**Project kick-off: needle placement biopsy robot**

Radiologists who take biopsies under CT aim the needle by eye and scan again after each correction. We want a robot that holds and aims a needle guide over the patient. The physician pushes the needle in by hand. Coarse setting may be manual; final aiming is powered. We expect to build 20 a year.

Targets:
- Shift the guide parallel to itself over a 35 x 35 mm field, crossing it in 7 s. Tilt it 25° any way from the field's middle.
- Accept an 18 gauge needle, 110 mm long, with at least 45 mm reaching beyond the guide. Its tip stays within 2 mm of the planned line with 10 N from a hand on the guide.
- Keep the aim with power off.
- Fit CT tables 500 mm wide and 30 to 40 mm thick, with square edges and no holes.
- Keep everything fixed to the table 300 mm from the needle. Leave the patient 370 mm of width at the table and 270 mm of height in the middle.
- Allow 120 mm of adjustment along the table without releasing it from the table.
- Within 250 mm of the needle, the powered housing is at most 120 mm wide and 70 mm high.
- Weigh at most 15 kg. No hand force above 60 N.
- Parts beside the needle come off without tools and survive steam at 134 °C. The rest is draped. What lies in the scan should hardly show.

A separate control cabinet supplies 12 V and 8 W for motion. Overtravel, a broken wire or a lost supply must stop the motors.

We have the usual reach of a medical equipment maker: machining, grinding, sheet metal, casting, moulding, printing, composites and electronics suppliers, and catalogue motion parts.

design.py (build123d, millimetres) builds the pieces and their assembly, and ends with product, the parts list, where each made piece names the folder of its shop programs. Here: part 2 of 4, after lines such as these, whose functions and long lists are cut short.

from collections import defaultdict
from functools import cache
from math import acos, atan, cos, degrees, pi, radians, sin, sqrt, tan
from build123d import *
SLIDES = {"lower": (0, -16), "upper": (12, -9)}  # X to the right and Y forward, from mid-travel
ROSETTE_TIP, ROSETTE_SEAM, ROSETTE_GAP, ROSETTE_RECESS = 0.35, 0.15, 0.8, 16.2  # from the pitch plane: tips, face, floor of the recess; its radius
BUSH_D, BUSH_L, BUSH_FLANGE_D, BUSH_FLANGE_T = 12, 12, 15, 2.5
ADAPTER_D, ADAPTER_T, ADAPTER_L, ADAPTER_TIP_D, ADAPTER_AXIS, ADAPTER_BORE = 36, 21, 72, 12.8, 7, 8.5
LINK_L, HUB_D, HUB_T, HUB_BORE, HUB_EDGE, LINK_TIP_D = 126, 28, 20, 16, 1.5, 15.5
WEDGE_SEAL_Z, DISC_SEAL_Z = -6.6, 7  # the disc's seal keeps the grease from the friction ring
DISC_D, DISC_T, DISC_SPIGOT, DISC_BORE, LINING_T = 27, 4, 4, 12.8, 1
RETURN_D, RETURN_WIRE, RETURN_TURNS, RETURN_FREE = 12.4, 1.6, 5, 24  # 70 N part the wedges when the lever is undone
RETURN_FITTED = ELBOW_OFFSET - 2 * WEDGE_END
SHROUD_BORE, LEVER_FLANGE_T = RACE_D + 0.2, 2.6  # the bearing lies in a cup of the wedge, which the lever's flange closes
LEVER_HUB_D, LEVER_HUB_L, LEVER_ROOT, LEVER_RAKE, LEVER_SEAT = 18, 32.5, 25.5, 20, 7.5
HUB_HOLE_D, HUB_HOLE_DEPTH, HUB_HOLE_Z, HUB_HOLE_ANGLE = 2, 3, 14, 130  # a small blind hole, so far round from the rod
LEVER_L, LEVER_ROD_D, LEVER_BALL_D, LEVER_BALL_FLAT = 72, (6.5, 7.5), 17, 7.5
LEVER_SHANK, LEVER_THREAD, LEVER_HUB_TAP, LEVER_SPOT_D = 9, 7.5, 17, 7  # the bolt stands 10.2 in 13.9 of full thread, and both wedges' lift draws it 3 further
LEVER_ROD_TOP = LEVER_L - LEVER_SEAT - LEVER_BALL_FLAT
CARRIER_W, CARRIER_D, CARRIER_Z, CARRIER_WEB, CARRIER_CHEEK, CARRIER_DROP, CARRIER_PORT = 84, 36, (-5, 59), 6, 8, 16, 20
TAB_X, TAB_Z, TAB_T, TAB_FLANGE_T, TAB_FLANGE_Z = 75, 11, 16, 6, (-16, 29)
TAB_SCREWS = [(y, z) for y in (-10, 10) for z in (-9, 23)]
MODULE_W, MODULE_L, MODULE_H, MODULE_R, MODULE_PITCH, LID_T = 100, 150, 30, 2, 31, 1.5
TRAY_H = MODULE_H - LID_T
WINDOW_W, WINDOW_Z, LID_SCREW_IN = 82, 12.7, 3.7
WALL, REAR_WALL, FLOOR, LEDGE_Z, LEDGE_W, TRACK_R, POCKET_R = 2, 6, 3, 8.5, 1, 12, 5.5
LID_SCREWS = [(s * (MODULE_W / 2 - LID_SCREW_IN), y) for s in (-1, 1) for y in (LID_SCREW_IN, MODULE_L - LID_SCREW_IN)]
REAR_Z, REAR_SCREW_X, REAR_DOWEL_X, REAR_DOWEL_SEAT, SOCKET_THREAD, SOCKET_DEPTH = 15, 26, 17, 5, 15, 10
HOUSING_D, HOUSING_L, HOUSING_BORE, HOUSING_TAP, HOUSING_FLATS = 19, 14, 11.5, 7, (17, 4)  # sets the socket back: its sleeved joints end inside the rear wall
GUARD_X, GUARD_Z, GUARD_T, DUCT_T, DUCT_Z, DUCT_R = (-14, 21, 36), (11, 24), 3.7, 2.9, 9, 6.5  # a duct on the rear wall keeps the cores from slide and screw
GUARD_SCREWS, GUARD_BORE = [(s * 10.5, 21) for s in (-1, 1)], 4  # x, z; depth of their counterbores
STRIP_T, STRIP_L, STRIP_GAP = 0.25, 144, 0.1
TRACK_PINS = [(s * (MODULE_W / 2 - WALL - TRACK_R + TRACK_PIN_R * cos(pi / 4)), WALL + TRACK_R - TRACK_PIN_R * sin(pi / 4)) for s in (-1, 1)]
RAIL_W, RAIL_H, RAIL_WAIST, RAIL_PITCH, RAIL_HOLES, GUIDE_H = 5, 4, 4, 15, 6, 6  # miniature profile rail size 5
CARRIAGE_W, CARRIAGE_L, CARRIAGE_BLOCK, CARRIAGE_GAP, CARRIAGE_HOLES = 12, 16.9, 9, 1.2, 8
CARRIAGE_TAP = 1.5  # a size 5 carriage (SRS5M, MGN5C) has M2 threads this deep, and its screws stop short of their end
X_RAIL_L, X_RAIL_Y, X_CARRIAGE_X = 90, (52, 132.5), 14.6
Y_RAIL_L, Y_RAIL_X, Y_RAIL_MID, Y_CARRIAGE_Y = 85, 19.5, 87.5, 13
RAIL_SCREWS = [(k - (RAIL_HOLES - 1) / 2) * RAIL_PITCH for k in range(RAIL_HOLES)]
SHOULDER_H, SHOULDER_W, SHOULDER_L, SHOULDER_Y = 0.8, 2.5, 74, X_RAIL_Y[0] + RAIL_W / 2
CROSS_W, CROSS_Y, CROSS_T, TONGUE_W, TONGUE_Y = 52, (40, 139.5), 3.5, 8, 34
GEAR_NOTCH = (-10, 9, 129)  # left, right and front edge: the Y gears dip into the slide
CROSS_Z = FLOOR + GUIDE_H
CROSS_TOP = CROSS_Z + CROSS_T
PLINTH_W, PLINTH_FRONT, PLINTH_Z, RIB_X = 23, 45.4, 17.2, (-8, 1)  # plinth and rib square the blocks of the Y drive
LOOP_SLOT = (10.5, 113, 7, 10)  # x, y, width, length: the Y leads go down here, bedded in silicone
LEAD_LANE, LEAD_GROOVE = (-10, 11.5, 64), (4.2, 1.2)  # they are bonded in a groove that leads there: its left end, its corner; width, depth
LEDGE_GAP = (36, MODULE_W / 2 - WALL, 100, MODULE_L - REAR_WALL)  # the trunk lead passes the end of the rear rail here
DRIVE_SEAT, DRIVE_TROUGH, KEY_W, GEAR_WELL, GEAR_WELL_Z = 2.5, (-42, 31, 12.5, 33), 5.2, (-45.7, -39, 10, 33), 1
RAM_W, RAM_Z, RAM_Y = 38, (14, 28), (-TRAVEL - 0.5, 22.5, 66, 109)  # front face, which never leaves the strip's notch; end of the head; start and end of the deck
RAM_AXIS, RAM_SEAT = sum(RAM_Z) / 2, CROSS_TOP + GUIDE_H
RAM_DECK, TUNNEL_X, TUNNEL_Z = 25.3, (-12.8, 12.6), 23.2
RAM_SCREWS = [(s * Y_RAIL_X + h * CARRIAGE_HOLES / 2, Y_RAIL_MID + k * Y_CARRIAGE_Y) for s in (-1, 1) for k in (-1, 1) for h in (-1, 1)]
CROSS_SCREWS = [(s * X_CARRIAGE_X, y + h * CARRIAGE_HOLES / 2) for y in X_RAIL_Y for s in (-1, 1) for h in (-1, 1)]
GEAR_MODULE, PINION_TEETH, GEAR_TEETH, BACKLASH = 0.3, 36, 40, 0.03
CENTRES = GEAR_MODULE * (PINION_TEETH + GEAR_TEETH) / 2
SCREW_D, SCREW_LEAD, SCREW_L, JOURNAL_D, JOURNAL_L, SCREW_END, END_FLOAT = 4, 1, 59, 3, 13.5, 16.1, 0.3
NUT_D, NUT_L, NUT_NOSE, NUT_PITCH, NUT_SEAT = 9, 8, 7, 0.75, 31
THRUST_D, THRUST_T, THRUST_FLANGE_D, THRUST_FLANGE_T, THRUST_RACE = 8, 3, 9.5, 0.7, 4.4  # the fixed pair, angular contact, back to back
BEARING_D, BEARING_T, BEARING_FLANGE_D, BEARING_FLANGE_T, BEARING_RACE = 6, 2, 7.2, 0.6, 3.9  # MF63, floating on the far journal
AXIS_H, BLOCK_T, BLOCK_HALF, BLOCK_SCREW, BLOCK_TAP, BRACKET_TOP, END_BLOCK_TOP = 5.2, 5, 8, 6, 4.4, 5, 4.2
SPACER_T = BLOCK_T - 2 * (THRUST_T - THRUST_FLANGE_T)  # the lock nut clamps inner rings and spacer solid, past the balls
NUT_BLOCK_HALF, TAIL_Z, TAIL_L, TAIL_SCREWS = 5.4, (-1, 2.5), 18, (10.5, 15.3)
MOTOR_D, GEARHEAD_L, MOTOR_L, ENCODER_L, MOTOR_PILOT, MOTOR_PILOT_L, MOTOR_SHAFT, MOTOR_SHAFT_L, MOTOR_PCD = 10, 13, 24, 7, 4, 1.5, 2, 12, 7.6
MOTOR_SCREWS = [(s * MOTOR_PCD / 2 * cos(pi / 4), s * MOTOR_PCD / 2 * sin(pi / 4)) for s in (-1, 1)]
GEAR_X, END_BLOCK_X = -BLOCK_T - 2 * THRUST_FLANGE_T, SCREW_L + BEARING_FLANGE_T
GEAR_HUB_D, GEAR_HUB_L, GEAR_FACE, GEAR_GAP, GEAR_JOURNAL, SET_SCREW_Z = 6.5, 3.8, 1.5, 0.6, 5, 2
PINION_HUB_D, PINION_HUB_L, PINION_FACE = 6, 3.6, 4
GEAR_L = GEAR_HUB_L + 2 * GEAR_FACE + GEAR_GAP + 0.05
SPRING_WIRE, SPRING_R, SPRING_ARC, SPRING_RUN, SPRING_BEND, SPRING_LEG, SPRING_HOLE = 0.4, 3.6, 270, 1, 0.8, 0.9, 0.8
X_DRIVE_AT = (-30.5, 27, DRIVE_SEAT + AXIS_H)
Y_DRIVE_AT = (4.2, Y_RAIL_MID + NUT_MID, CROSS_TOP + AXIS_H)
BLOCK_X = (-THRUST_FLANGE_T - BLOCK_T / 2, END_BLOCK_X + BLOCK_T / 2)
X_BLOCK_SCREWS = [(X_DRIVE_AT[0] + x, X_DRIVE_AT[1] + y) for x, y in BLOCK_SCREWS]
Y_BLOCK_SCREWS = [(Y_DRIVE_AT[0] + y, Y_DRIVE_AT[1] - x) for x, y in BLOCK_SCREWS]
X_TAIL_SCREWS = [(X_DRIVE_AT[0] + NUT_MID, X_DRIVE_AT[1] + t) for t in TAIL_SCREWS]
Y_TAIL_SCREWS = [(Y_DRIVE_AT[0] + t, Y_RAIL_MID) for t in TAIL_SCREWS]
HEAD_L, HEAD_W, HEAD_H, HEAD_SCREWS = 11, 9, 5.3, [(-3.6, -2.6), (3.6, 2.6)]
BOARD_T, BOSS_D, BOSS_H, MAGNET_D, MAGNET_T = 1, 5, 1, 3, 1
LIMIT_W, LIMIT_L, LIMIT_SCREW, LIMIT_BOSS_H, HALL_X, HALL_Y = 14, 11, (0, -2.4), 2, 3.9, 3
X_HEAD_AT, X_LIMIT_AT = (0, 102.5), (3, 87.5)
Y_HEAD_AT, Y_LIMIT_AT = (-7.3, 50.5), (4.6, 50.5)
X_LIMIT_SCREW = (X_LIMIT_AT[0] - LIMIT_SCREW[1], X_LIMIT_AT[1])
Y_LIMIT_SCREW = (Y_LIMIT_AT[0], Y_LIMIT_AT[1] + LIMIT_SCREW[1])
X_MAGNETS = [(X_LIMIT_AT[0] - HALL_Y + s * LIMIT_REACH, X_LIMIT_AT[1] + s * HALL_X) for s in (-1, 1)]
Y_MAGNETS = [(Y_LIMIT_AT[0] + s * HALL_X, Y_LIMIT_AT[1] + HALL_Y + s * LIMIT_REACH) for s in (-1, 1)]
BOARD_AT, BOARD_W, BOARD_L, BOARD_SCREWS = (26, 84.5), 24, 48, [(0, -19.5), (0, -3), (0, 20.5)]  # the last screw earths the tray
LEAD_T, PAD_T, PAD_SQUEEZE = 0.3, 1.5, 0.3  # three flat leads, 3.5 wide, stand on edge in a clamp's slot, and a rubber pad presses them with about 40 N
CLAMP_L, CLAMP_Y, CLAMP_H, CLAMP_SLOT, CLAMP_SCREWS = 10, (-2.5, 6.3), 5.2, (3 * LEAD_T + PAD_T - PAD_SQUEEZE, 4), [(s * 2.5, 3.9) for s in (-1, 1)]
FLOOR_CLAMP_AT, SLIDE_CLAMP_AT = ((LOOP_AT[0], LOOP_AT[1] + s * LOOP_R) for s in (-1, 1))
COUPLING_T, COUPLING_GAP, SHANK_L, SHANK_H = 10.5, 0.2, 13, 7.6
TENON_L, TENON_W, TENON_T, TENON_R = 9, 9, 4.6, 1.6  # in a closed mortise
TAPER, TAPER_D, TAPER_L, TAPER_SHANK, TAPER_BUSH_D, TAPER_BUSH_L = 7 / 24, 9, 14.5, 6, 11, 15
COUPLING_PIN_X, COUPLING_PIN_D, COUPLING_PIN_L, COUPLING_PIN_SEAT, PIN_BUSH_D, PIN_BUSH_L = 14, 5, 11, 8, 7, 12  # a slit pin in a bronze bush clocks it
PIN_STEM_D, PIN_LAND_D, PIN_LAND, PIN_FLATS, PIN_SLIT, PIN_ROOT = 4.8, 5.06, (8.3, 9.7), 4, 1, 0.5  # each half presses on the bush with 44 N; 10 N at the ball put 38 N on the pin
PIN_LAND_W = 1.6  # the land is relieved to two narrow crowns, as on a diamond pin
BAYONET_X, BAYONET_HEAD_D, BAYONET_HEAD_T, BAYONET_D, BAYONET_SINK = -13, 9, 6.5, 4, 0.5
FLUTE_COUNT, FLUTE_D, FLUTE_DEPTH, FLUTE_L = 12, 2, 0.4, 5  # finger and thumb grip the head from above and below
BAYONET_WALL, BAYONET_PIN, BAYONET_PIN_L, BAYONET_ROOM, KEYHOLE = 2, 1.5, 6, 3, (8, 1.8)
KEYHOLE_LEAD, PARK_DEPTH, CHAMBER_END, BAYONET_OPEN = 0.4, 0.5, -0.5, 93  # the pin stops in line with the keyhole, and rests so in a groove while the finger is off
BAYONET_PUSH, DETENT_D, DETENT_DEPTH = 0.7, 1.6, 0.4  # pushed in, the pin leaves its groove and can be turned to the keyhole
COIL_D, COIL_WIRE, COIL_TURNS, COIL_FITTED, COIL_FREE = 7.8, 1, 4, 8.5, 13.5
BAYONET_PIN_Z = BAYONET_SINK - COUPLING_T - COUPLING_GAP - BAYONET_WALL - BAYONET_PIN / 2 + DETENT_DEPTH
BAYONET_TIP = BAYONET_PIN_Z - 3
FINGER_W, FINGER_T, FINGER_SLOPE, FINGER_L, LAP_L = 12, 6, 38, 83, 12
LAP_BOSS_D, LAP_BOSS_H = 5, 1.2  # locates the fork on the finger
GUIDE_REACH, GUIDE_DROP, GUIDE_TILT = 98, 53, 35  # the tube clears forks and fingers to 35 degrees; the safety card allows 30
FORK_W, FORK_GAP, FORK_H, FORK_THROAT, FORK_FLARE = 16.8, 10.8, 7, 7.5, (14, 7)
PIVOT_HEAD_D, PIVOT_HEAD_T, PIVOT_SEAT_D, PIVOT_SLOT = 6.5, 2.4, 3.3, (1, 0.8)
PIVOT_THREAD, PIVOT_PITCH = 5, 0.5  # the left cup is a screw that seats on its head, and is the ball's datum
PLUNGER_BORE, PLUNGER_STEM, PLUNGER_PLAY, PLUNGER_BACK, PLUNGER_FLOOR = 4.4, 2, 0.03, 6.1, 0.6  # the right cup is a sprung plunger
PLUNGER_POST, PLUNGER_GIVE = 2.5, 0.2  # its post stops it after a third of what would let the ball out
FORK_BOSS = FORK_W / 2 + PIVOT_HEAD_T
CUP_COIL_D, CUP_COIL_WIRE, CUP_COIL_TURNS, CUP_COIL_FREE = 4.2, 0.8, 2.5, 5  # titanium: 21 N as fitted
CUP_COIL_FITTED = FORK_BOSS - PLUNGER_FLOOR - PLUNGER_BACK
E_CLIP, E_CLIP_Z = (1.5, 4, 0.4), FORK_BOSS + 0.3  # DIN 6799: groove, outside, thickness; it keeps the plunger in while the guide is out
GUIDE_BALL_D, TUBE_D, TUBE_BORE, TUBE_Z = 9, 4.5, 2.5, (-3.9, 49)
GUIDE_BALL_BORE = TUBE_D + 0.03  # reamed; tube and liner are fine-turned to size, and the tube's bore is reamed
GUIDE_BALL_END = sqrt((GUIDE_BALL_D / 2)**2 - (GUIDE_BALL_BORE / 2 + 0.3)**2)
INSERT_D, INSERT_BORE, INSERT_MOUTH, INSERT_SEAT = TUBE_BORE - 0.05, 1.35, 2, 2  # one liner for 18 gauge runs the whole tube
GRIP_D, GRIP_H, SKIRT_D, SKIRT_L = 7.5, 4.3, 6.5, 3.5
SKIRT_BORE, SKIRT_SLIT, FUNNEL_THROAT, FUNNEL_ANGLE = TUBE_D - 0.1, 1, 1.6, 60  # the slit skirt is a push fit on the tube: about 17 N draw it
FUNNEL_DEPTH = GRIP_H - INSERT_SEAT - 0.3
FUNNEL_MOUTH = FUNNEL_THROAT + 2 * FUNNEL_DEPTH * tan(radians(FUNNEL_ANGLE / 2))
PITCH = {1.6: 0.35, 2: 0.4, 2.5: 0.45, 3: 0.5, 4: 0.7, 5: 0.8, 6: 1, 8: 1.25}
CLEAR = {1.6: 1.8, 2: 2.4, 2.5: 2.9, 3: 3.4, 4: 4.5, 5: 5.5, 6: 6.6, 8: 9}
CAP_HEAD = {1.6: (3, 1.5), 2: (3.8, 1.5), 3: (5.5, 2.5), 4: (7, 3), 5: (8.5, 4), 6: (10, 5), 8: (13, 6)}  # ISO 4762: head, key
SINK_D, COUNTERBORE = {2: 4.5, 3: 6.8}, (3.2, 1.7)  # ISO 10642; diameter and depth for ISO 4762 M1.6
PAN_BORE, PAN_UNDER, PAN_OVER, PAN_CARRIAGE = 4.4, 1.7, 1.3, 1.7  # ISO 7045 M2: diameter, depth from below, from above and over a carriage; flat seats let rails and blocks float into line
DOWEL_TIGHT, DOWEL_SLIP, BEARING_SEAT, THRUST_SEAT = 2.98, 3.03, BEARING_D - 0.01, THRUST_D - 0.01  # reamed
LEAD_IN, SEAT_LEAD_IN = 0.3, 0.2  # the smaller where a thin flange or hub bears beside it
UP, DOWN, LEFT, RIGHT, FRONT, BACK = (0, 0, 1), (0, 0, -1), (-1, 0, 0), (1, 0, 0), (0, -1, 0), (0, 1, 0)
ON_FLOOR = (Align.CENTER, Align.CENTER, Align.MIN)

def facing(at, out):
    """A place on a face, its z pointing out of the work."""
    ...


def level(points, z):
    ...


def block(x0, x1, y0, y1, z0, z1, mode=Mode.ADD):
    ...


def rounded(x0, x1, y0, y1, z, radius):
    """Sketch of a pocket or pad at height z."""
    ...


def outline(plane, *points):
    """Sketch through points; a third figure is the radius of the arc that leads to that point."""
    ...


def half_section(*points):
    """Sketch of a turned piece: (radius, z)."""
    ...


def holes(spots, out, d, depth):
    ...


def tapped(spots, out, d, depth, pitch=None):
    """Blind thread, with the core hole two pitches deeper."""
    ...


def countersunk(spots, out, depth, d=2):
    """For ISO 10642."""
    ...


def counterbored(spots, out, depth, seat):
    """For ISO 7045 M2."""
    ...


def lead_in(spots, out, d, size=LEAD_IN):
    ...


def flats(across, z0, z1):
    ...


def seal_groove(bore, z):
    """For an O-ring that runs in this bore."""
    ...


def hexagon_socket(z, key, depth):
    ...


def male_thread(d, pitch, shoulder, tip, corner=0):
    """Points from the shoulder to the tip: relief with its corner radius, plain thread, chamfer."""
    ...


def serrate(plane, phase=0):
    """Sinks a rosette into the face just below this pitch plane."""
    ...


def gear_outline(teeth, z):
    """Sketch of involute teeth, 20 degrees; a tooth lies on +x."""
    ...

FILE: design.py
@cache
def make_elbow_disc():
    """Pressed into the upper link below z = 0; the forearm turns on the spigot above."""
    tight, running, top = HUB_BORE / 2 + 0.025, HUB_BORE / 2 - 0.025, DISC_T + LINING_T + DISC_SPIGOT
    with BuildPart() as disc:
        revolve(half_section((DISC_BORE / 2, -DISC_SPIGOT), (tight - 0.3, -DISC_SPIGOT), (tight, 0.6 - DISC_SPIGOT), (tight, 0), (DISC_D / 2, 0), (DISC_D / 2, DISC_T), (running, DISC_T),
                             (running, top - 0.5), (running - 0.5, top), (DISC_BORE / 2, top)))
        seal_groove(HUB_BORE, DISC_SEAL_Z)
    return disc.part


@cache
def make_return_spring():
    return make_ring(RETURN_D, RETURN_D - 2 * RETURN_WIRE, RETURN_FITTED)


@cache
def make_friction_ring():
    with BuildPart() as ring:
        Cylinder(DISC_D / 2, LINING_T, align=ON_FLOOR)
        holes([(0, 0, 0)], DOWN, HUB_BORE + 0.4, LINING_T)
    return ring.part


LEVER_WAY = Vector(cos(radians(LEVER_RAKE)), 0, sin(radians(LEVER_RAKE)))
HUB_HOLE_OUT = Vector(RIGHT).rotate(Axis.Z, HUB_HOLE_ANGLE)
HUB_HOLE_AT = HUB_HOLE_OUT * LEVER_HUB_D / 2 + Vector(0, 0, HUB_HOLE_Z)


@cache
def make_lever_hub():
    r, flange, seat = LEVER_HUB_D / 2, SHROUD_BORE / 2 - 0.05, Vector(0, 0, LEVER_ROOT) + LEVER_WAY * LEVER_SEAT
    with BuildPart() as hub:
        revolve(half_section((0, 0), (flange, 0), (flange, LEVER_FLANGE_T), (r, LEVER_FLANGE_T), (r, LEVER_HUB_L - 5), (r - 1.5, LEVER_HUB_L), (0, LEVER_HUB_L)))
        seal_groove(SHROUD_BORE, LEVER_FLANGE_T / 2)
        tapped([(0, 0, 0)], DOWN, 8, LEVER_HUB_TAP)
        holes([seat + LEVER_WAY * 4], LEVER_WAY, LEVER_SPOT_D, 4)  # spot face for the drill
        holes([seat], LEVER_WAY, LEVER_ROD_D[0], LEVER_SHANK + 1)
        holes([HUB_HOLE_AT], HUB_HOLE_OUT, HUB_HOLE_D, HUB_HOLE_DEPTH)
    return hub.part


@cache
def make_lever_rod():
    shank, top = LEVER_ROD_D[0] / 2 - 0.015, LEVER_ROD_TOP
    with BuildPart() as rod:
        revolve(half_section((0, -LEVER_SHANK), (shank - 0.3, -LEVER_SHANK), (shank, 0.8 - LEVER_SHANK), (shank, 0), (LEVER_ROD_D[1] / 2, top),
                             *male_thread(5, PITCH[5], top, top + LEVER_THREAD), (0, top + LEVER_THREAD)))
    return rod.part


@cache
def make_lever_ball():
    r = LEVER_BALL_D / 2
    with BuildPart() as ball:
        revolve(half_section((0, -LEVER_BALL_FLAT), (sqrt(r**2 - LEVER_BALL_FLAT**2), -LEVER_BALL_FLAT), (r, 0, -r), (0, r, -r)))
        tapped([(0, 0, -LEVER_BALL_FLAT)], DOWN, 5, LEVER_THREAD + 1.5)
    return ball.part


# ==== Carrier ========================================================================================================
@cache
def make_side_tab():
    """The rosette lies on z = 0 and looks down; the flange meets the carrier toward +x."""
    face, r = TAB_X - CARRIER_W / 2, ADAPTER_D / 2
    with BuildPart() as tab:
        extrude(outline(Plane.XY.offset(ROSETTE_SEAM), (face, r), (0, r), (-r, 0, -r), (0, -r, -r), (face, -r)), amount=TAB_T - ROSETTE_SEAM, dir=UP)
        block(face - TAB_FLANGE_T, face, -r, r, *TAB_FLANGE_Z)
        serrate(Plane(origin=(0, 0, 0), x_dir=RIGHT, z_dir=DOWN))
        holes([(0, 0, TAB_T)], UP, BUSH_D, TAB_T)
        lead_in([(0, 0, TAB_T)], UP, BUSH_D)
        holes([(face, y, z) for y, z in TAB_SCREWS], RIGHT, CLEAR[5], TAB_FLANGE_T)
    return tab.part


@cache
def make_carrier():
    """y = 0 meets the modules' rear walls."""
    half, (low, high) = CARRIER_W / 2, CARRIER_Z
    rows = [REAR_Z, REAR_Z + MODULE_PITCH]
    dowels = [(s * REAR_DOWEL_X, 0, z) for s in (-1, 1) for z in rows]
    with BuildPart() as carrier:
        extrude(outline(Plane.YZ, (0, low), (CARRIER_D, low), (CARRIER_D, high - CARRIER_DROP), (CARRIER_WEB, high), (0, high)), amount=half, both=True)
        block(CARRIER_CHEEK - half, half - CARRIER_CHEEK, CARRIER_WEB, CARRIER_D, low, high, Mode.SUBTRACT)
        holes([(0, 0, z) for z in rows], FRONT, CARRIER_PORT, CARRIER_WEB)
        holes([(s * REAR_SCREW_X, 0, z) for s in (-1, 1) for z in rows], FRONT, CLEAR[4], CARRIER_WEB)
        holes(dowels, FRONT, DOWEL_TIGHT, REAR_DOWEL_SEAT)
        lead_in(dowels, FRONT, DOWEL_TIGHT)
        for s in (-1, 1):
            holes([(s * half, ADAPTER_D / 2 + y, TAB_Z + z) for y, z in TAB_SCREWS], (s, 0, 0), 5, CARRIER_CHEEK)
    return carrier.part


# ==== Module =========================================================================================================
def tray_room(inset, z):
    half, front, rear, r, q = MODULE_W / 2 - inset, inset, MODULE_L - REAR_WALL, TRACK_R + WALL - inset, POCKET_R
    return outline(Plane.XY.offset(z), (r - half, front, -r), (half - r, front), (half, front + r, -r), (half, rear - q), (half - q, rear, -q), (q - half, rear), (-half, rear - q, -q), (-half, front + r))


def head_screws(at, along_y):
    return [(at[0] - v, at[1] + u) if along_y else (at[0] + u, at[1] + v) for u, v in HEAD_SCREWS]


FLOOR_CLAMP_SCREWS = [(FLOOR_CLAMP_AT[0] + x, FLOOR_CLAMP_AT[1] - y) for x, y in CLAMP_SCREWS]
SLIDE_CLAMP_SCREWS = [(SLIDE_CLAMP_AT[0] + x, SLIDE_CLAMP_AT[1] + y) for x, y in CLAMP_SCREWS]


@cache
def make_tray():
    bosses = [(BOARD_AT[0] + x, BOARD_AT[1] + y) for x, y in BOARD_SCREWS]
    dowels, (drive_x, drive_y, _) = [(s * REAR_DOWEL_X, MODULE_L, REAR_Z) for s in (-1, 1)], X_DRIVE_AT
    with BuildPart() as tray:
        extrude(rounded(-MODULE_W / 2, MODULE_W / 2, 0, MODULE_L, 0, MODULE_R), amount=TRAY_H)
        extrude(tray_room(WALL, LEDGE_Z), amount=TRAY_H, dir=UP, mode=Mode.SUBTRACT)  # the strip runs on the ledge
        extrude(tray_room(WALL + LEDGE_W, FLOOR), amount=TRAY_H, dir=UP, mode=Mode.SUBTRACT)
        extrude(rounded(*LEDGE_GAP, FLOOR, POCKET_R), amount=LEDGE_Z - FLOOR, mode=Mode.SUBTRACT)
        block(-WINDOW_W / 2, WINDOW_W / 2, 0, TRACK_R, WINDOW_Z, TRAY_H, Mode.SUBTRACT)
        block(-SHOULDER_L / 2, SHOULDER_L / 2, SHOULDER_Y, SHOULDER_Y + SHOULDER_W, FLOOR, FLOOR + SHOULDER_H)  # the front rail lies against it
        with Locations(*level(bosses, FLOOR)):
            Cylinder(BOSS_D / 2, BOSS_H, align=ON_FLOOR)
        with Locations((*X_LIMIT_SCREW, FLOOR)):
            Cylinder(BOSS_D / 2, LIMIT_BOSS_H, align=ON_FLOOR)
        extrude(rounded(*DRIVE_TROUGH, DRIVE_SEAT, 3), amount=FLOOR - DRIVE_SEAT, mode=Mode.SUBTRACT)
        with BuildSketch(Plane.XY.offset(DRIVE_SEAT)):  # keys for the drive's bracket and end block
            for x, front in zip(BLOCK_X, (CENTRES + AXIS_H, BLOCK_HALF)):
                with Locations((drive_x + x, drive_y + (BLOCK_HALF - front) / 2)):
                    SlotCenterToCenter(BLOCK_HALF + front, KEY_W, rotation=90)
        extrude(amount=FLOOR - DRIVE_SEAT, mode=Mode.SUBTRACT)
        extrude(rounded(*GEAR_WELL, GEAR_WELL_Z, 2.6), amount=FLOOR - GEAR_WELL_Z, mode=Mode.SUBTRACT)
        counterbored(level([(x, y) for x in RAIL_SCREWS for y in X_RAIL_Y] + X_BLOCK_SCREWS + FLOOR_CLAMP_SCREWS, 0), DOWN, FLOOR, PAN_UNDER)
        holes(level(bosses, 0), DOWN, 2, FLOOR + BOSS_H)
        holes([(*X_LIMIT_SCREW, 0)], DOWN, 2, FLOOR + LIMIT_BOSS_H)
        holes(level(head_screws(X_HEAD_AT, False), 0), DOWN, 1.6, FLOOR)
        holes(level(TRACK_PINS, 0), DOWN, DOWEL_TIGHT, FLOOR)  # the pins are pressed in until flush with the underside
        lead_in(level(TRACK_PINS, 0), DOWN, DOWEL_TIGHT)
        tapped(level(LID_SCREWS, TRAY_H), UP, 2, 5.2)
        holes([(0, MODULE_L, REAR_Z)], BACK, SOCKET_THREAD, REAR_WALL)
        holes([(s * REAR_SCREW_X, MODULE_L, REAR_Z) for s in (-1, 1)], BACK, 4, REAR_WALL)
        counterbored([(x, MODULE_L, z) for x, z in GUARD_SCREWS], BACK, REAR_WALL, GUARD_BORE)
        holes(dowels, BACK, DOWEL_SLIP, REAR_WALL)
        lead_in(dowels, BACK, DOWEL_SLIP)
    return tray.part


@cache
def make_socket_housing():
    """z = 0 meets the tray's rear face; the socket is screwed into its top, wired on the bench."""
    r, bore, core, floor = HOUSING_D / 2, HOUSING_BORE / 2, (SOCKET_THREAD - 1) / 2, HOUSING_L - HOUSING_TAP - 2
    with BuildPart() as housing:
        revolve(half_section((bore, floor), (core, floor), (core, HOUSING_L), (r - 0.3, HOUSING_L), (r, HOUSING_L - 0.3), (r, 0), *male_thread(SOCKET_THREAD, 1, 0, -REAR_WALL), (bore + 0.5, -REAR_WALL), (bore, 0.5 - REAR_WALL)))
        holes([(0, 0, HOUSING_L)], UP, SOCKET_THREAD, HOUSING_TAP)
        flats(HOUSING_FLATS[0], 0, HOUSING_FLATS[1])
    return housing.part


@cache
def make_wiring_guard():
    """y = 0 meets the inside of the rear wall; its duct leads from the socket down to the floor, and along it to the right."""
    (left, step, right), (low, high), lean = GUARD_X, GUARD_Z, radians(35)
    with BuildPart() as guard:
        extrude(outline(Plane.XZ, (left, FLOOR), (right, FLOOR), (right, low), (step + 3, low), (step, low + 3, 3), (step, high), (left, high)), amount=GUARD_T, dir=FRONT)
        extrude(outline(Plane.XZ, (-DUCT_R, FLOOR), (right, FLOOR), (right, DUCT_Z), (step, DUCT_Z), (DUCT_R * sin(lean), REAR_Z + DUCT_R * cos(lean)), (-DUCT_R, REAR_Z, -DUCT_R)),
                amount=DUCT_T, dir=FRONT, mode=Mode.SUBTRACT)
        holes([(x, 0, z) for x, z in GUARD_SCREWS], BACK, 2, GUARD_T)
    return guard.part


@cache
def make_lid():
    with BuildPart() as lid:
        extrude(rounded(-MODULE_W / 2, MODULE_W / 2, 0, MODULE_L, 0, MODULE_R), amount=LID_T)
        countersunk(level(LID_SCREWS, LID_T), UP, LID_T)
    return lid.part


def strip_legs(x):
    """How far the strip reaches along the left and the right wall, with the ram at x."""
    bend = pi / 2 * (TRACK_R - STRIP_GAP - STRIP_T / 2)
    return [STRIP_L / 2 + s * x - (MODULE_W / 2 - WALL - TRACK_R) - bend for s in (-1, 1)]


def window_strip(x):
    """A flat foil, drawn as it lies in its track."""
    straight, centre, (left, right) = MODULE_W / 2 - WALL - TRACK_R, WALL + TRACK_R, strip_legs(x)
    r, q = TRACK_R - STRIP_GAP, TRACK_R - STRIP_GAP - STRIP_T
    with BuildPart() as strip:
        extrude(outline(Plane.XY.offset(LEDGE_Z), (-straight - r, centre + left), (-straight - r, centre), (-straight, centre - r, -r), (straight, centre - r), (straight + r, centre, -r), (straight + r, centre + right),
                        (straight + q, centre + right), (straight + q, centre), (straight, centre - q, q), (-straight, centre - q), (-straight - q, centre, q), (-straight - q, centre + left)),
                amount=TRAY_H - LEDGE_Z - 2 * STRIP_GAP, dir=UP)
        block(x - RAM_W / 2 - 0.2, x + RAM_W / 2 + 0.2, 0, centre, RAM_Z[0] - 0.3, TRAY_H, Mode.SUBTRACT)
    return strip.part


@cache
def make_lower_window_strip():
    return window_strip(SLIDES["lower"][0])


@cache
def make_upper_window_strip():
    return window_strip(SLIDES["upper"][0])

@cache
def make_cross_slide():
    half, nut = CROSS_W / 2, X_TAIL_SCREWS[0][0]
    (x, y, width, length), (left, lane, across), (wide, deep) = LOOP_SLOT, LEAD_LANE, LEAD_GROOVE
    bracket, end_block = (Y_DRIVE_AT[1] - at for at in BLOCK_X)
    with BuildPart() as slide:
        extrude(rounded(-half, half, *CROSS_Y, CROSS_Z, 2), amount=CROSS_T)
        block(nut - TONGUE_W / 2, nut + TONGUE_W / 2, TONGUE_Y, CROSS_Y[0], CROSS_Z, CROSS_TOP)
        block(-half, -Y_RAIL_X - RAIL_W / 2, PLINTH_FRONT, Y_RAIL_MID + Y_RAIL_L / 2, CROSS_TOP, CROSS_TOP + SHOULDER_H)  # shoulder of the left rail
        block(-PLINTH_W / 2, PLINTH_W / 2, PLINTH_FRONT, end_block - BLOCK_T / 2, CROSS_TOP, PLINTH_Z)
        block(*RIB_X, bracket + BLOCK_T / 2, GEAR_NOTCH[2], CROSS_TOP, CROSS_TOP + SHOULDER_H)
        extrude(rounded(*GEAR_NOTCH, CROSS_Y[1] + 5, CROSS_Z, 1.6), amount=CROSS_T, mode=Mode.SUBTRACT)
        with Locations((*Y_LIMIT_SCREW, PLINTH_Z)):
            Cylinder(BOSS_D / 2, LIMIT_BOSS_H, align=ON_FLOOR)
        extrude(rounded(x - width / 2, x + width / 2, y - length / 2, y + length / 2, CROSS_Z, 2), amount=CROSS_T, mode=Mode.SUBTRACT)
        for groove in ((left, lane + wide / 2, across - wide / 2, across + wide / 2), (lane - wide / 2, lane + wide / 2, across - wide / 2, y)):
            extrude(rounded(*groove, CROSS_TOP - deep, 1.6), amount=deep, mode=Mode.SUBTRACT)
        extrude(rounded(nut - BLOCK_T / 2 - 0.05, nut + BLOCK_T / 2 + 0.05, TONGUE_Y - 3, X_DRIVE_AT[1] + TAIL_L + 2.5, CROSS_Z, 2.2),
                amount=X_DRIVE_AT[2] + TAIL_Z[1] - CROSS_Z, mode=Mode.SUBTRACT)  # keys the X nut block
        counterbored(level(CROSS_SCREWS, CROSS_TOP), UP, CROSS_T, PAN_CARRIAGE)
        counterbored(level(X_TAIL_SCREWS + SLIDE_CLAMP_SCREWS, CROSS_TOP), UP, CROSS_T, PAN_OVER)
        counterbored(level([(s * Y_RAIL_X, Y_RAIL_MID + y) for s in (-1, 1) for y in RAIL_SCREWS] + Y_BLOCK_SCREWS, CROSS_Z), DOWN, CROSS_T, PAN_UNDER)
        tapped(level(head_screws(Y_HEAD_AT, True), PLINTH_Z), UP, 1.6, 3.2)
        tapped([(*Y_LIMIT_SCREW, PLINTH_Z + LIMIT_BOSS_H)], UP, 2, 4.8)
        holes(level(X_MAGNETS, CROSS_Z), DOWN, MAGNET_D + 0.1, MAGNET_T / 2)
    return slide.part


@cache
def make_lead_clamp():
    """It stands on z = 0; the leads run along x."""
    width, depth = CLAMP_SLOT
    with BuildPart() as clamp:
        block(-CLAMP_L / 2, CLAMP_L / 2, *CLAMP_Y, 0, CLAMP_H)
        block(-CLAMP_L / 2, CLAMP_L / 2, -width / 2, width / 2, CLAMP_H - depth, CLAMP_H, Mode.SUBTRACT)
        holes(level(CLAMP_SCREWS, 0), DOWN, 2, CLAMP_H)
    return clamp.part


@cache
def make_clamp_pad():
    with BuildPart() as pad:
        Box(CLAMP_L, CLAMP_SLOT[1], PAD_T, align=ON_FLOOR)
    return pad.part


def keyhole(y, wider=0):
    with BuildSketch(Plane.XZ.offset(-y)) as sketch:
        with Locations((BAYONET_X, 0)):
            SlotOverall(KEYHOLE[0] + 2 * wider, KEYHOLE[1] + 2 * wider)
    return sketch.sketch


@cache
def make_ram():
    (face, neck, deck, rear), half = RAM_Y, RAM_W / 2
    bayonet, chamber, reach = (BAYONET_X, face, RAM_AXIS), face + BAYONET_WALL, BAYONET_PIN_L / 2 + 0.1
    with BuildPart() as ram:
        block(-half, half, face, neck, *RAM_Z)
        block(-half, half, neck, deck, RAM_SEAT, RAM_Z[1])
        extrude(rounded(-CROSS_W / 2, CROSS_W / 2, deck, rear, RAM_SEAT, 2), amount=RAM_DECK - RAM_SEAT)
        extrude(rounded(*TUNNEL_X, neck, rear + 5, RAM_SEAT, 2.2), amount=TUNNEL_Z - RAM_SEAT, mode=Mode.SUBTRACT)  # straddles the Y drive
        block(0, CROSS_W / 2, Y_RAIL_MID - BLOCK_T / 2 - 0.05, Y_RAIL_MID + BLOCK_T / 2 + 0.05, RAM_SEAT, Y_DRIVE_AT[2] + TAIL_Z[1], Mode.SUBTRACT)  # keys the Y nut block
        holes(level(RAM_SCREWS + Y_TAIL_SCREWS, RAM_DECK), UP, CLEAR[2], RAM_DECK - RAM_SEAT)
        holes(level(Y_MAGNETS, TUNNEL_Z), DOWN, MAGNET_D + 0.1, MAGNET_T / 2)
        for x, d, depth in ((0, TAPER_BUSH_D, TAPER_BUSH_L), (COUPLING_PIN_X, PIN_BUSH_D, PIN_BUSH_L)):
            holes([(x, face, RAM_AXIS)], FRONT, d, depth)
            lead_in([(x, face, RAM_AXIS)], FRONT, d)
        holes([bayonet], FRONT, BAYONET_D + 0.1, BAYONET_SINK - BAYONET_TIP - COUPLING_T - COUPLING_GAP + BAYONET_PUSH)  # its floor stops the stud
        extrude(Pos(0, 0, RAM_AXIS) * keyhole(face), amount=BAYONET_WALL + BAYONET_ROOM / 2, dir=BACK, mode=Mode.SUBTRACT)
        loft([Pos(0, 0, RAM_AXIS) * keyhole(face + depth, KEYHOLE_LEAD - depth) for depth in (0, KEYHOLE_LEAD)], ruled=True, mode=Mode.SUBTRACT)
        for end, ceiling in ((reach, KEYHOLE[1] / 2), (CHAMBER_END, BAYONET_PIN_L / 2 + 1)):  # the pin turns in this chamber; its low ceiling is the stop at open
            with BuildSketch(Plane.XY.offset(RAM_Z[0])):
                with Locations((BAYONET_X + (end - reach) / 2, chamber + BAYONET_ROOM / 2)):
                    SlotCenterToCenter(end + reach, BAYONET_ROOM)
            extrude(amount=RAM_AXIS - RAM_Z[0] + ceiling, mode=Mode.SUBTRACT)
        holes([(BAYONET_X, chamber + DETENT_D / 2 - DETENT_DEPTH, RAM_Z[0])], DOWN, DETENT_D, RAM_AXIS - RAM_Z[0] + BAYONET_PIN_L / 2 + 1)  # locked, it drops into this groove
    return ram.part


@cache
def make_taper_bush():
    """z = 0 is flush with the ram's face."""
    r, end = TAPER_BUSH_D / 2 + 0.015, -TAPER_BUSH_L
    with BuildPart() as bush:
        revolve(half_section((TAPER_D / 2, 0), (r, 0), (r, end + 0.8), (r - 0.3, end), ((TAPER_D + TAPER * end) / 2, end)))
    return bush.part


@cache
def make_pin_bush():
    """z = 0 is flush with the ram's face."""
    r, bore, end = PIN_BUSH_D / 2 + 0.01, COUPLING_PIN_D / 2, -PIN_BUSH_L
    with BuildPart() as bush:
        revolve(half_section((bore, -LEAD_IN), (bore + LEAD_IN, 0), (r, 0), (r, end + 0.8), (r - 0.3, end), (bore, end)))
    return bush.part


def circuit_board(width, length, screws):
    with BuildPart() as board:
        Box(width, length, BOARD_T, align=ON_FLOOR)
        holes(level(screws, 0), DOWN, 2.2, BOARD_T)
    return board.part


@cache
def make_junction_board():
    return circuit_board(BOARD_W, BOARD_L, BOARD_SCREWS)


@cache
def make_limit_board():
    return circuit_board(LIMIT_W, LIMIT_L, [LIMIT_SCREW])


# ==== Drive unit =====================================================================================================
@cache
def make_drive_bracket():
    """x = 0 is the face that takes the motor."""
    with BuildPart() as bracket:
        block(-BLOCK_T, 0, -CENTRES - AXIS_H, BLOCK_HALF, -AXIS_H, BRACKET_TOP)
        holes([(0, 0, 0)], RIGHT, THRUST_SEAT, BLOCK_T)
        lead_in([(0, 0, 0)], RIGHT, THRUST_SEAT, SEAT_LEAD_IN)
        lead_in([(-BLOCK_T, 0, 0)], LEFT, THRUST_SEAT, SEAT_LEAD_IN)
        holes([(0, -CENTRES, 0)], RIGHT, MOTOR_SHAFT + 0.6, BLOCK_T)
        holes([(0, -CENTRES, 0)], RIGHT, MOTOR_PILOT, MOTOR_PILOT_L)
        screws = [(-BLOCK_T, y - CENTRES, z) for y, z in MOTOR_SCREWS]
        holes(screws, LEFT, CLEAR[1.6], BLOCK_T)
        holes(screws, LEFT, *COUNTERBORE)
        tapped([(-BLOCK_T / 2, s * BLOCK_SCREW, -AXIS_H) for s in (-1, 1)], DOWN, 2, BLOCK_TAP)
    return bracket.part


@cache
def make_end_block():
    with BuildPart() as end:
        block(0, BLOCK_T, -BLOCK_HALF, BLOCK_HALF, -AXIS_H, END_BLOCK_TOP)
        holes([(0, 0, 0)], LEFT, BEARING_SEAT, BLOCK_T)
        lead_in([(0, 0, 0)], LEFT, BEARING_SEAT, SEAT_LEAD_IN)
        tapped([(BLOCK_T / 2, s * BLOCK_SCREW, -AXIS_H) for s in (-1, 1)], DOWN, 2, BLOCK_TAP)
    return end.part


@cache
def make_bearing_spacer():
    """Ground to its bracket and bearings, for a light preload."""
    return make_ring(THRUST_RACE, JOURNAL_D + 0.1, SPACER_T)


@cache
def make_nut_block():
    with BuildPart() as nut:
        block(0, BLOCK_T, -NUT_BLOCK_HALF, NUT_BLOCK_HALF, -BRACKET_TOP, BRACKET_TOP)
        block(0, BLOCK_T, 0, TAIL_L, *TAIL_Z)
        holes([(0, 0, 0)], LEFT, NUT_NOSE, BLOCK_T)
        holes([(BLOCK_T / 2, y, TAIL_Z[1]) for y in TAIL_SCREWS], UP, 2, TAIL_Z[1] - TAIL_Z[0])
    return nut.part


def spring_hole(side):
    """Where a leg of the gear spring presses on its gear half."""
    start, run = radians(180 - SPRING_ARC / 2), SPRING_RUN + SPRING_BEND + (SPRING_WIRE - SPRING_HOLE) / 2
    return SPRING_R * cos(start) + run * sin(start), side * (SPRING_R * sin(start) - run * cos(start))


@cache
def make_pinion():
    with BuildPart() as pinion:
        Cylinder(PINION_HUB_D / 2, PINION_HUB_L, align=ON_FLOOR)
        extrude(gear_outline(PINION_TEETH, PINION_HUB_L), amount=PINION_FACE)
        holes([(0, 0, 0)], DOWN, MOTOR_SHAFT, PINION_HUB_L + PINION_FACE)
        lead_in([(0, 0, 0)], DOWN, MOTOR_SHAFT)
        holes([(0, PINION_HUB_D / 2, SET_SCREW_Z)], BACK, 1.6, PINION_HUB_D / 2)
    return pinion.part


@cache
def make_fixed_gear():
    teeth, seat, nose = GEAR_HUB_L + GEAR_FACE, GEAR_HUB_L + GEAR_FACE + GEAR_GAP, THRUST_RACE / 2
    with BuildPart() as gear:
        revolve(half_section((0, 0), (nose, 0), (nose, 0.3), (GEAR_HUB_D / 2, 0.3), (GEAR_HUB_D / 2, teeth), (GEAR_JOURNAL / 2 + 0.5, teeth), (GEAR_JOURNAL / 2 + 0.5, seat),
                             (GEAR_JOURNAL / 2 - 0.015, seat), (GEAR_JOURNAL / 2 - 0.015, GEAR_L - 0.2), (GEAR_JOURNAL / 2 - 0.215, GEAR_L), (0, GEAR_L)))
        extrude(gear_outline(GEAR_TEETH, GEAR_HUB_L), amount=GEAR_FACE)
        holes([(0, 0, 0)], DOWN, JOURNAL_D, GEAR_L)
        lead_in([(0, 0, 0)], DOWN, JOURNAL_D, SEAT_LEAD_IN)
        holes([(0, GEAR_HUB_D / 2, SET_SCREW_Z)], BACK, 1.6, GEAR_HUB_D / 2)
        holes([(*spring_hole(1), teeth)], UP, SPRING_HOLE, GEAR_FACE)
    return gear.part


@cache
def make_loose_gear():
    with BuildPart() as gear:
        extrude(gear_outline(GEAR_TEETH, 0), amount=GEAR_FACE)
        holes([(0, 0, 0)], DOWN, GEAR_JOURNAL, GEAR_FACE)
        holes([(*spring_hole(-1), 0)], DOWN, SPRING_HOLE, GEAR_FACE)
    return gear.part


def spring_end(side):
    """The spring's centre line from its hoop outward: hoop's end, start of the bend, end of the bend, tip."""
    start = radians(180 - SPRING_ARC / 2)
    hoop, way, out = Vector(SPRING_R * cos(start), side * SPRING_R * sin(start)), Vector(sin(start), -side * cos(start)), Vector(0, 0, -side)
    bent = hoop + way * (SPRING_RUN + SPRING_BEND) + out * SPRING_BEND
    return hoop, hoop + way * SPRING_RUN, bent, bent + out * SPRING_LEG


@cache
def make_gear_spring():
    with BuildPart() as spring:
        with BuildLine() as path:
            ThreePointArc(spring_end(1)[0], (-SPRING_R, 0), spring_end(-1)[0])
            for hoop, run, bent, tip in (spring_end(1), spring_end(-1)):
                Line(hoop, run)
                TangentArc(run, bent, tangent=run - hoop)
                Line(bent, tip)
        with BuildSketch(Plane(origin=spring_end(1)[3], z_dir=UP)):
            Circle(SPRING_WIRE / 2)
        sweep(path=path.wire())
    return spring.part


# ==== Fingers and guide ==============================================================================================
def on_finger(along, under):
    """(y, z) of a point so far along the finger's back and under it."""
    slope = radians(FINGER_SLOPE)
    return -SHANK_L - along * cos(slope) + under * sin(slope), SHANK_H / 2 - along * sin(slope) - under * cos(slope)


def along_finger(z, under):
    slope = radians(FINGER_SLOPE)
    return (SHANK_H / 2 - under * cos(slope) - z) / sin(slope)


FINGER_OUT = Vector(0, -sin(radians(FINGER_SLOPE)), cos(radians(FINGER_SLOPE)))
LAP_SCREW = Vector(0, *on_finger(FINGER_L - LAP_L / 2, 0))
LAP_FACE = LAP_SCREW - FINGER_OUT * FINGER_T / 2


def tenon(play):
    with BuildSketch(Plane.XZ.offset(SHANK_L)) as sketch:
        RectangleRounded(TENON_W - 2 * play, TENON_T - 2 * play, TENON_R)
    return sketch.sketch


@cache
def make_coupling_block():
    half, high = RAM_W / 2, (RAM_Z[1] - RAM_Z[0]) / 2
    with BuildPart() as coupling:
        block(-half, half, 0, COUPLING_T, -high, high)
        block(-FINGER_W / 2, FINGER_W / 2, -SHANK_L, 0, -SHANK_H / 2, SHANK_H / 2)
        extrude(tenon(0), amount=TENON_L, dir=BACK, mode=Mode.SUBTRACT)
        holes([(BAYONET_X, 0, 0)], FRONT, BAYONET_D + 0.1, COUPLING_T)
        holes([(BAYONET_X, 0, 0)], FRONT, BAYONET_HEAD_D + 0.3, BAYONET_SINK + COIL_FITTED)
        extrude(keyhole(COUPLING_T), amount=PARK_DEPTH, dir=FRONT, mode=Mode.SUBTRACT)
        for x, d, depth in ((0, TAPER_SHANK, COUPLING_PIN_SEAT + 1), (COUPLING_PIN_X, COUPLING_PIN_D, COUPLING_PIN_SEAT)):
            holes([(x, COUPLING_T, 0)], BACK, d, depth)
            lead_in([(x, COUPLING_T, 0)], BACK, d)
    return coupling.part


@cache
def make_taper_spigot():
    """Its shoulder, z = 0, meets the coupling block."""
    shank, tip, end = TAPER_SHANK / 2 + 0.015, (TAPER_D - TAPER * TAPER_L) / 2, COUPLING_GAP + TAPER_L
    with BuildPart() as spigot:
        revolve(half_section((0, -COUPLING_PIN_SEAT), (shank - 0.3, -COUPLING_PIN_SEAT), (shank, 0.8 - COUPLING_PIN_SEAT), (shank, 0), (TAPER_D / 2, 0), (TAPER_D / 2, COUPLING_GAP),
                             (tip + TAPER / 4, end - 0.5), (tip - 0.4, end), (0, end)))
    return spigot.part


@cache
def make_clocking_pin():
    """z = 0 is the coupling block's back. Its two halves spring against the bush above and below; the narrow land leaves it free toward the taper."""
    shank, stem, land, (start, end), tip = COUPLING_PIN_D / 2 + 0.015, PIN_STEM_D / 2, PIN_LAND_D / 2, PIN_LAND, COUPLING_PIN_L
    with BuildPart() as pin:
        revolve(half_section((0, -COUPLING_PIN_SEAT), (shank - 0.3, -COUPLING_PIN_SEAT), (shank, 0.8 - COUPLING_PIN_SEAT), (shank, -0.5), (stem, 0), (stem, start - 0.5), (land, start), (land, end), (land - 0.35, tip), (0, tip)))
        flats(PIN_FLATS, PIN_ROOT, tip)
        flats(PIN_LAND_W, start - 0.5, tip)
        with BuildSketch(Plane.XZ):
            with Locations((0, PIN_ROOT + tip)):
                SlotOverall(2 * tip, PIN_SLIT, rotation=90)
        extrude(amount=PIN_FLATS, both=True, mode=Mode.SUBTRACT)
    return pin.part


@cache
def make_bayonet_spring():
    return make_ring(COIL_D, COIL_D - 2 * COIL_WIRE, COIL_FITTED)


@cache
def make_bayonet_stud():
    head, r, tip = BAYONET_HEAD_D / 2, BAYONET_D / 2, BAYONET_TIP
    with BuildPart() as stud:
        revolve(half_section((0, BAYONET_HEAD_T), (head - 0.5, BAYONET_HEAD_T), (head, BAYONET_HEAD_T - 0.5), (head, 0), (r, 0), (r, tip + 0.5), (r - 0.5, tip), (0, tip)))
        with Locations((0, 0, BAYONET_HEAD_T - FLUTE_L)), PolarLocations(head + FLUTE_D / 2 - FLUTE_DEPTH, FLUTE_COUNT):
            Cylinder(FLUTE_D / 2, FLUTE_L, align=ON_FLOOR, mode=Mode.SUBTRACT)
        holes([(r, 0, BAYONET_PIN_Z)], RIGHT, BAYONET_PIN, BAYONET_D)
    return stud.part


@cache
def make_finger():
    with BuildPart() as finger:
        extrude(outline(Plane.YZ, on_finger(0, 0), on_finger(FINGER_L, 0), on_finger(FINGER_L, FINGER_T / 2), on_finger(FINGER_L - LAP_L, FINGER_T / 2), on_finger(FINGER_L - LAP_L, FINGER_T),
                        on_finger(FINGER_T * tan(radians(FINGER_SLOPE)), FINGER_T)), amount=FINGER_W / 2, both=True)
        extrude(tenon(0.03), amount=TENON_L - 0.2, dir=BACK)
        holes([LAP_SCREW], FINGER_OUT, CLEAR[2.5], FINGER_T / 2)
        holes([LAP_FACE], -FINGER_OUT, LAP_BOSS_D, LAP_BOSS_H + 0.1)
    return finger.part


@cache
def make_fork():
    r, eye, half = FORK_H / 2, -GUIDE_REACH, FORK_W / 2
    top, bottom = r - GUIDE_DROP, -r - GUIDE_DROP
    with BuildPart() as fork:
        extrude(outline(Plane.YZ, on_finger(FINGER_L - LAP_L + 0.2, FINGER_T), on_finger(FINGER_L - LAP_L + 0.2, FINGER_T / 2), on_finger(FINGER_L, FINGER_T / 2), on_finger(FINGER_L, 0),
                        on_finger(along_finger(top, 0), 0), (eye, top), (eye - r, -GUIDE_DROP, -r), (eye, bottom, -r), on_finger(along_finger(bottom, FINGER_T), FINGER_T)), amount=half, both=True)
        for s in (-1, 1):
            extrude(outline(Plane.XY, (s * FINGER_W / 2, 0), (s * FINGER_W / 2, eye + FORK_FLARE[0]), (s * half, eye + FORK_FLARE[1]), (s * FORK_W, eye + FORK_FLARE[1]), (s * FORK_W, 0)), amount=GUIDE_REACH, dir=DOWN, mode=Mode.SUBTRACT)
        extrude(rounded(-FORK_GAP / 2, FORK_GAP / 2, eye - FORK_H, eye + FORK_THROAT, bottom, 3.2), amount=FORK_H, mode=Mode.SUBTRACT)
        with Locations(facing(LAP_FACE, FINGER_OUT)):
            Cylinder(LAP_BOSS_D / 2 - 0.02, LAP_BOSS_H, align=ON_FLOOR)
        with Locations(facing((half, eye, -GUIDE_DROP), RIGHT)):  # the boss that houses the plunger's spring
            Cylinder(PIVOT_HEAD_D / 2, FORK_BOSS - half, align=ON_FLOOR)
        for d, end in ((PIVOT_THREAD, 0), (PLUNGER_BORE, FORK_BOSS - PLUNGER_FLOOR), (PLUNGER_STEM + PLUNGER_PLAY, FORK_BOSS)):
            holes([(-half, eye, -GUIDE_DROP)], LEFT, d, half + end)
        lead_in([(-half, eye, -GUIDE_DROP)], LEFT, PIVOT_THREAD, SEAT_LEAD_IN)
        holes([LAP_SCREW], FINGER_OUT, 2.5, FINGER_T)
    return fork.part


def ball_seat(r):
    """Points of a cup's spherical seat and of its nose, out to the radius r; the ball's centre is the origin."""
    ball, seat = GUIDE_BALL_D / 2, PIVOT_SEAT_D / 2
    rim = sqrt(ball**2 - seat**2)
    return [(0, ball), (seat, rim, ball), (seat + 0.1, rim), (r, rim + r - seat)]


@cache
def make_cup_screw():
    """Polymer bearing; its head seats on the fork, so it comes back to its place after cleaning."""
    seat, head, r, root = FORK_W / 2, PIVOT_HEAD_D / 2, PIVOT_THREAD / 2, PIVOT_THREAD / 2 - 0.7 * PIVOT_PITCH
    relief, top = seat - 2 * PIVOT_PITCH, seat + PIVOT_HEAD_T
    with BuildPart() as screw:
        revolve(half_section(*ball_seat(r), (r, relief), (root, relief), (root, seat), (head, seat), (head, top - 0.5), (head - 0.5, top), (0, top)))
        block(-PIVOT_SLOT[0] / 2, PIVOT_SLOT[0] / 2, -head, head, top - PIVOT_SLOT[1], top, Mode.SUBTRACT)
    return screw.part


@cache
def make_cup_plunger():
    """Polymer bearing that slides in the fork's boss, guided by its head and its stem."""
    r, post, stem, groove = (PLUNGER_BORE - PLUNGER_PLAY) / 2, PLUNGER_POST / 2, PLUNGER_STEM / 2, E_CLIP[0] / 2
    stop, top = PLUNGER_BACK + CUP_COIL_FITTED - PLUNGER_GIVE, E_CLIP_Z + E_CLIP[2] + 0.05
    with BuildPart() as plunger:
        revolve(half_section(*ball_seat(r), (r, PLUNGER_BACK), (post, PLUNGER_BACK), (post, stop), (stem, stop), (stem, E_CLIP_Z), (groove, E_CLIP_Z), (groove, top), (stem, top),
                             (stem, top + 0.4), (stem - 0.2, top + 0.6), (0, top + 0.6)))
    return plunger.part


@cache
def make_cup_spring():
    return make_ring(CUP_COIL_D, CUP_COIL_D - 2 * CUP_COIL_WIRE, CUP_COIL_FITTED)


@cache
def make_guide_ball():
    r, bore, end = GUIDE_BALL_D / 2, GUIDE_BALL_BORE / 2, GUIDE_BALL_END
    with BuildPart() as ball:
        revolve(half_section((bore, -end), (bore + 0.3, -end), (bore + 0.3, end, -r), (bore, end)))
    return ball.part


@cache
def make_guide_tube():
    with BuildPart() as tube:
        with BuildSketch(Plane.XY.offset(TUBE_Z[0])):
            Circle(TUBE_D / 2)
            Circle(TUBE_BORE / 2, mode=Mode.SUBTRACT)
        extrude(amount=TUBE_Z[1] - TUBE_Z[0])
    return tube.part


@cache
def make_needle_insert():
    top = TUBE_Z[1] + INSERT_SEAT
    with BuildPart() as insert:
        with BuildSketch(Plane.XY.offset(TUBE_Z[0])):
            Circle(INSERT_D / 2)
            Circle(INSERT_BORE / 2, mode=Mode.SUBTRACT)
        extrude(amount=top - TUBE_Z[0])
        lead_in([(0, 0, top)], UP, INSERT_BORE, (INSERT_MOUTH - INSERT_BORE) / 2)
    return insert.part


@cache
def make_insert_head():
    """z = 0 lies on the tube's end. Its funnel leads the needle in, and fingers draw the insert by its rim."""
    grip, skirt, bore, throat = GRIP_D / 2, SKIRT_D / 2, SKIRT_BORE / 2, FUNNEL_THROAT / 2
    with BuildPart() as head:
        revolve(half_section((bore + 0.3, -SKIRT_L), (skirt, -SKIRT_L), (skirt, 0), (grip, 0.5), (grip, GRIP_H - 0.5), (grip - 0.5, GRIP_H), (FUNNEL_MOUTH / 2, GRIP_H), (throat, GRIP_H - FUNNEL_DEPTH),
                             (throat, INSERT_SEAT), (TUBE_BORE / 2, INSERT_SEAT), (TUBE_BORE / 2, 0), (bore, 0), (bore, 0.3 - SKIRT_L)))
        block(-SKIRT_SLIT / 2, SKIRT_SLIT / 2, -grip, grip, -SKIRT_L, 0, Mode.SUBTRACT)
    return head.part


# ==== Bought parts, to their catalogue sizes ===========================================================================
@cache
def make_cap_screw(d, length):
    head, key = CAP_HEAD[d]
    with BuildPart() as screw:
        revolve(half_section((0, d), (head / 2 - 0.08 * d, d), (head / 2, 0.9 * d), (head / 2, 0), (d / 2, 0), (d / 2, 0.12 * d - length), (0.38 * d, -length), (0, -length)))
        hexagon_socket(d, key, 0.55 * d)
    return screw.part


@cache
def make_countersunk_screw(d, length):
    with BuildPart() as screw:
        revolve(half_section((0, 0), (1.12 * d, 0), (d / 2, -0.62 * d), (d / 2, 0.1 * d - length), (0.4 * d, -length), (0, -length)))
        hexagon_socket(0, 0.65 * d, 0.44 * d)
    return screw.part


@cache
def make_pan_screw(length):
    with BuildPart() as screw:
        revolve(half_section((0, 1.6), (1.2, 1.6), (2, 0.72, 2), (2, 0), (1, 0), (1, 0.24 - length), (0.76, -length), (0, -length)))
        for across, along in ((0.25, 1), (1, 0.25)):  # cross recess
            block(-across, across, -along, along, 0.6, 1.6, Mode.SUBTRACT)
    return screw.part


@cache
def make_button_screw(d, length):
    with BuildPart() as screw:
        revolve(half_section((0, 0.55 * d), (0.39 * d, 0.55 * d), (0.95 * d, 0.08 * d, d), (0.95 * d, 0), (d / 2, 0), (d / 2, 0.12 * d - length), (0.38 * d, -length), (0, -length)))
        hexagon_socket(0.55 * d, 0.6 * d, 0.33 * d)
    return screw.part


@cache
def make_set_screw():
    with BuildPart() as screw:
        revolve(half_section((0, 0), (0.8, 0), (0.8, -1.8), (0.6, -2), (0, -2)))
        hexagon_socket(0, 0.7, 0.78)
    return screw.part


@cache
def make_knob_screw():
    with BuildPart() as knob:
        revolve(half_section((0, 9), (6.5, 9), (7.5, 8), (7.5, 0), (3, 0), (3, -21.4), (2.4, -22), (0, -22)))
        with PolarLocations(9.2, 8):
            Cylinder(2.5, 9, align=ON_FLOOR, mode=Mode.SUBTRACT)
    return knob.part


@cache
def make_ring(outer, bore, thick):
    with BuildPart() as ring:
        Cylinder(outer / 2, thick, align=ON_FLOOR)
        holes([(0, 0, 0)], DOWN, bore, thick)
    return ring.part


@cache
def make_pin(d, length, lead):
    with BuildPart() as pin:
        Cylinder(d / 2, length, align=ON_FLOOR)
        chamfer(pin.edges().filter_by(GeomType.CIRCLE), lead)
    return pin.part


@cache
def make_nut(d, key, thick):
    with BuildPart() as nut:
        with BuildSketch():
            RegularPolygon(key / 2, 6, major_radius=False)
            Circle(d / 2, mode=Mode.SUBTRACT)
        extrude(amount=thick)
    return nut.part


@cache
def make_thumb_screw(d, length, head, high, disc):
    """DIN 464; the knurl is left smooth"""
    r, edge = head / 2, 0.12 * disc
    with BuildPart() as screw:
        revolve(half_section((0, high), (r - edge, high), (r, high - edge), (r, high - disc + edge), (r - edge, high - disc), (d, high - disc), (d, 0),
                             (d / 2, 0), (d / 2, 0.1 * d - length), (0.4 * d, -length), (0, -length)))
    return screw.part


@cache
def make_e_clip():
    groove, outside, thick = E_CLIP
    with BuildPart() as clip:
        add(make_ring(outside, groove, thick))
        block(0, outside, -0.42 * groove, 0.42 * groove, 0, thick, Mode.SUBTRACT)
    return clip.part


@cache
def make_o_ring(bore, cord):
    with BuildPart() as ring:
        Torus((bore + cord) / 2, cord / 2)
    return ring.part


def rail_section(play):
    w, n, h = RAIL_W / 2 + play, RAIL_WAIST / 2 + play, RAIL_H + play
    right = [(w, 0), (w, 1.8), (n, 2.3), (n, 2.7), (w, 3.2), (w, h)]
    return outline(Plane.YZ, *right, *[(-y, z) for y, z in reversed(right)])


@cache
def make_rail(length):
    with BuildPart() as rail:
        extrude(rail_section(0), amount=length / 2, both=True)
        holes([(x, 0, 0) for x in RAIL_SCREWS], DOWN, 2, RAIL_H)
    return rail.part


@cache
def make_carriage():
    with BuildPart() as carriage:
        block(-CARRIAGE_BLOCK / 2, CARRIAGE_BLOCK / 2, -CARRIAGE_W / 2, CARRIAGE_W / 2, CARRIAGE_GAP, GUIDE_H)
        block(-CARRIAGE_L / 2, CARRIAGE_L / 2, 0.2 - CARRIAGE_W / 2, CARRIAGE_W / 2 - 0.2, CARRIAGE_GAP, GUIDE_H - 0.3)  # end caps with their wipers
        extrude(rail_section(0.04), amount=CARRIAGE_L, both=True, mode=Mode.SUBTRACT)
        tapped([(0, s * CARRIAGE_HOLES / 2, GUIDE_H) for s in (-1, 1)], UP, 2, CARRIAGE_TAP)
    return carriage.part


@cache
def make_ball_screw():
    """Along +z from the fixed shoulder; the flat for the gear's set screw is on +y."""
    r, j, shoulder, end = SCREW_D / 2, JOURNAL_D / 2, SCREW_L - END_FLOAT, SCREW_L + BEARING_T + 0.5
    with BuildPart() as screw:
        revolve(half_section((0, -SCREW_END), (1, -SCREW_END), (1.25, 0.25 - SCREW_END), (1.25, -JOURNAL_L), (j, 0.25 - JOURNAL_L), (j, 0), (r, 0), (r, shoulder), (j, shoulder), (j, end - 0.3), (j - 0.3, end), (0, end)))
        block(-j, j, j - 0.3, j, GEAR_X - SET_SCREW_Z - 1.2, GEAR_X - SET_SCREW_Z + 1.2, Mode.SUBTRACT)
    return screw.part

@cache
def make_ball_nut():
    with BuildPart() as nut:
        revolve(half_section((SCREW_D / 2, -NUT_L), (NUT_D / 2, -NUT_L), (NUT_D / 2, 0), (NUT_NOSE / 2, 0), (NUT_NOSE / 2, BLOCK_T), (SCREW_D / 2, BLOCK_T)))
        flats(NUT_D - 1, -NUT_L, -NUT_L / 2)
    return nut.part


@cache
def make_outer_ring(d, thick, flange_d, flange_t, race):
    """The flange stands on z = 0."""
    bore, r, shield, back = race / 2 + 0.05, d / 2, 0.43 * d, flange_t - thick
    with BuildPart() as ring:
        revolve(half_section((shield, flange_t), (flange_d / 2, flange_t), (flange_d / 2, 0), (r, 0), (r, back), (shield, back),
                             (shield, back + 0.2), (bore, back + 0.2), (bore, flange_t - 0.2), (shield, flange_t - 0.2)))
    return ring.part
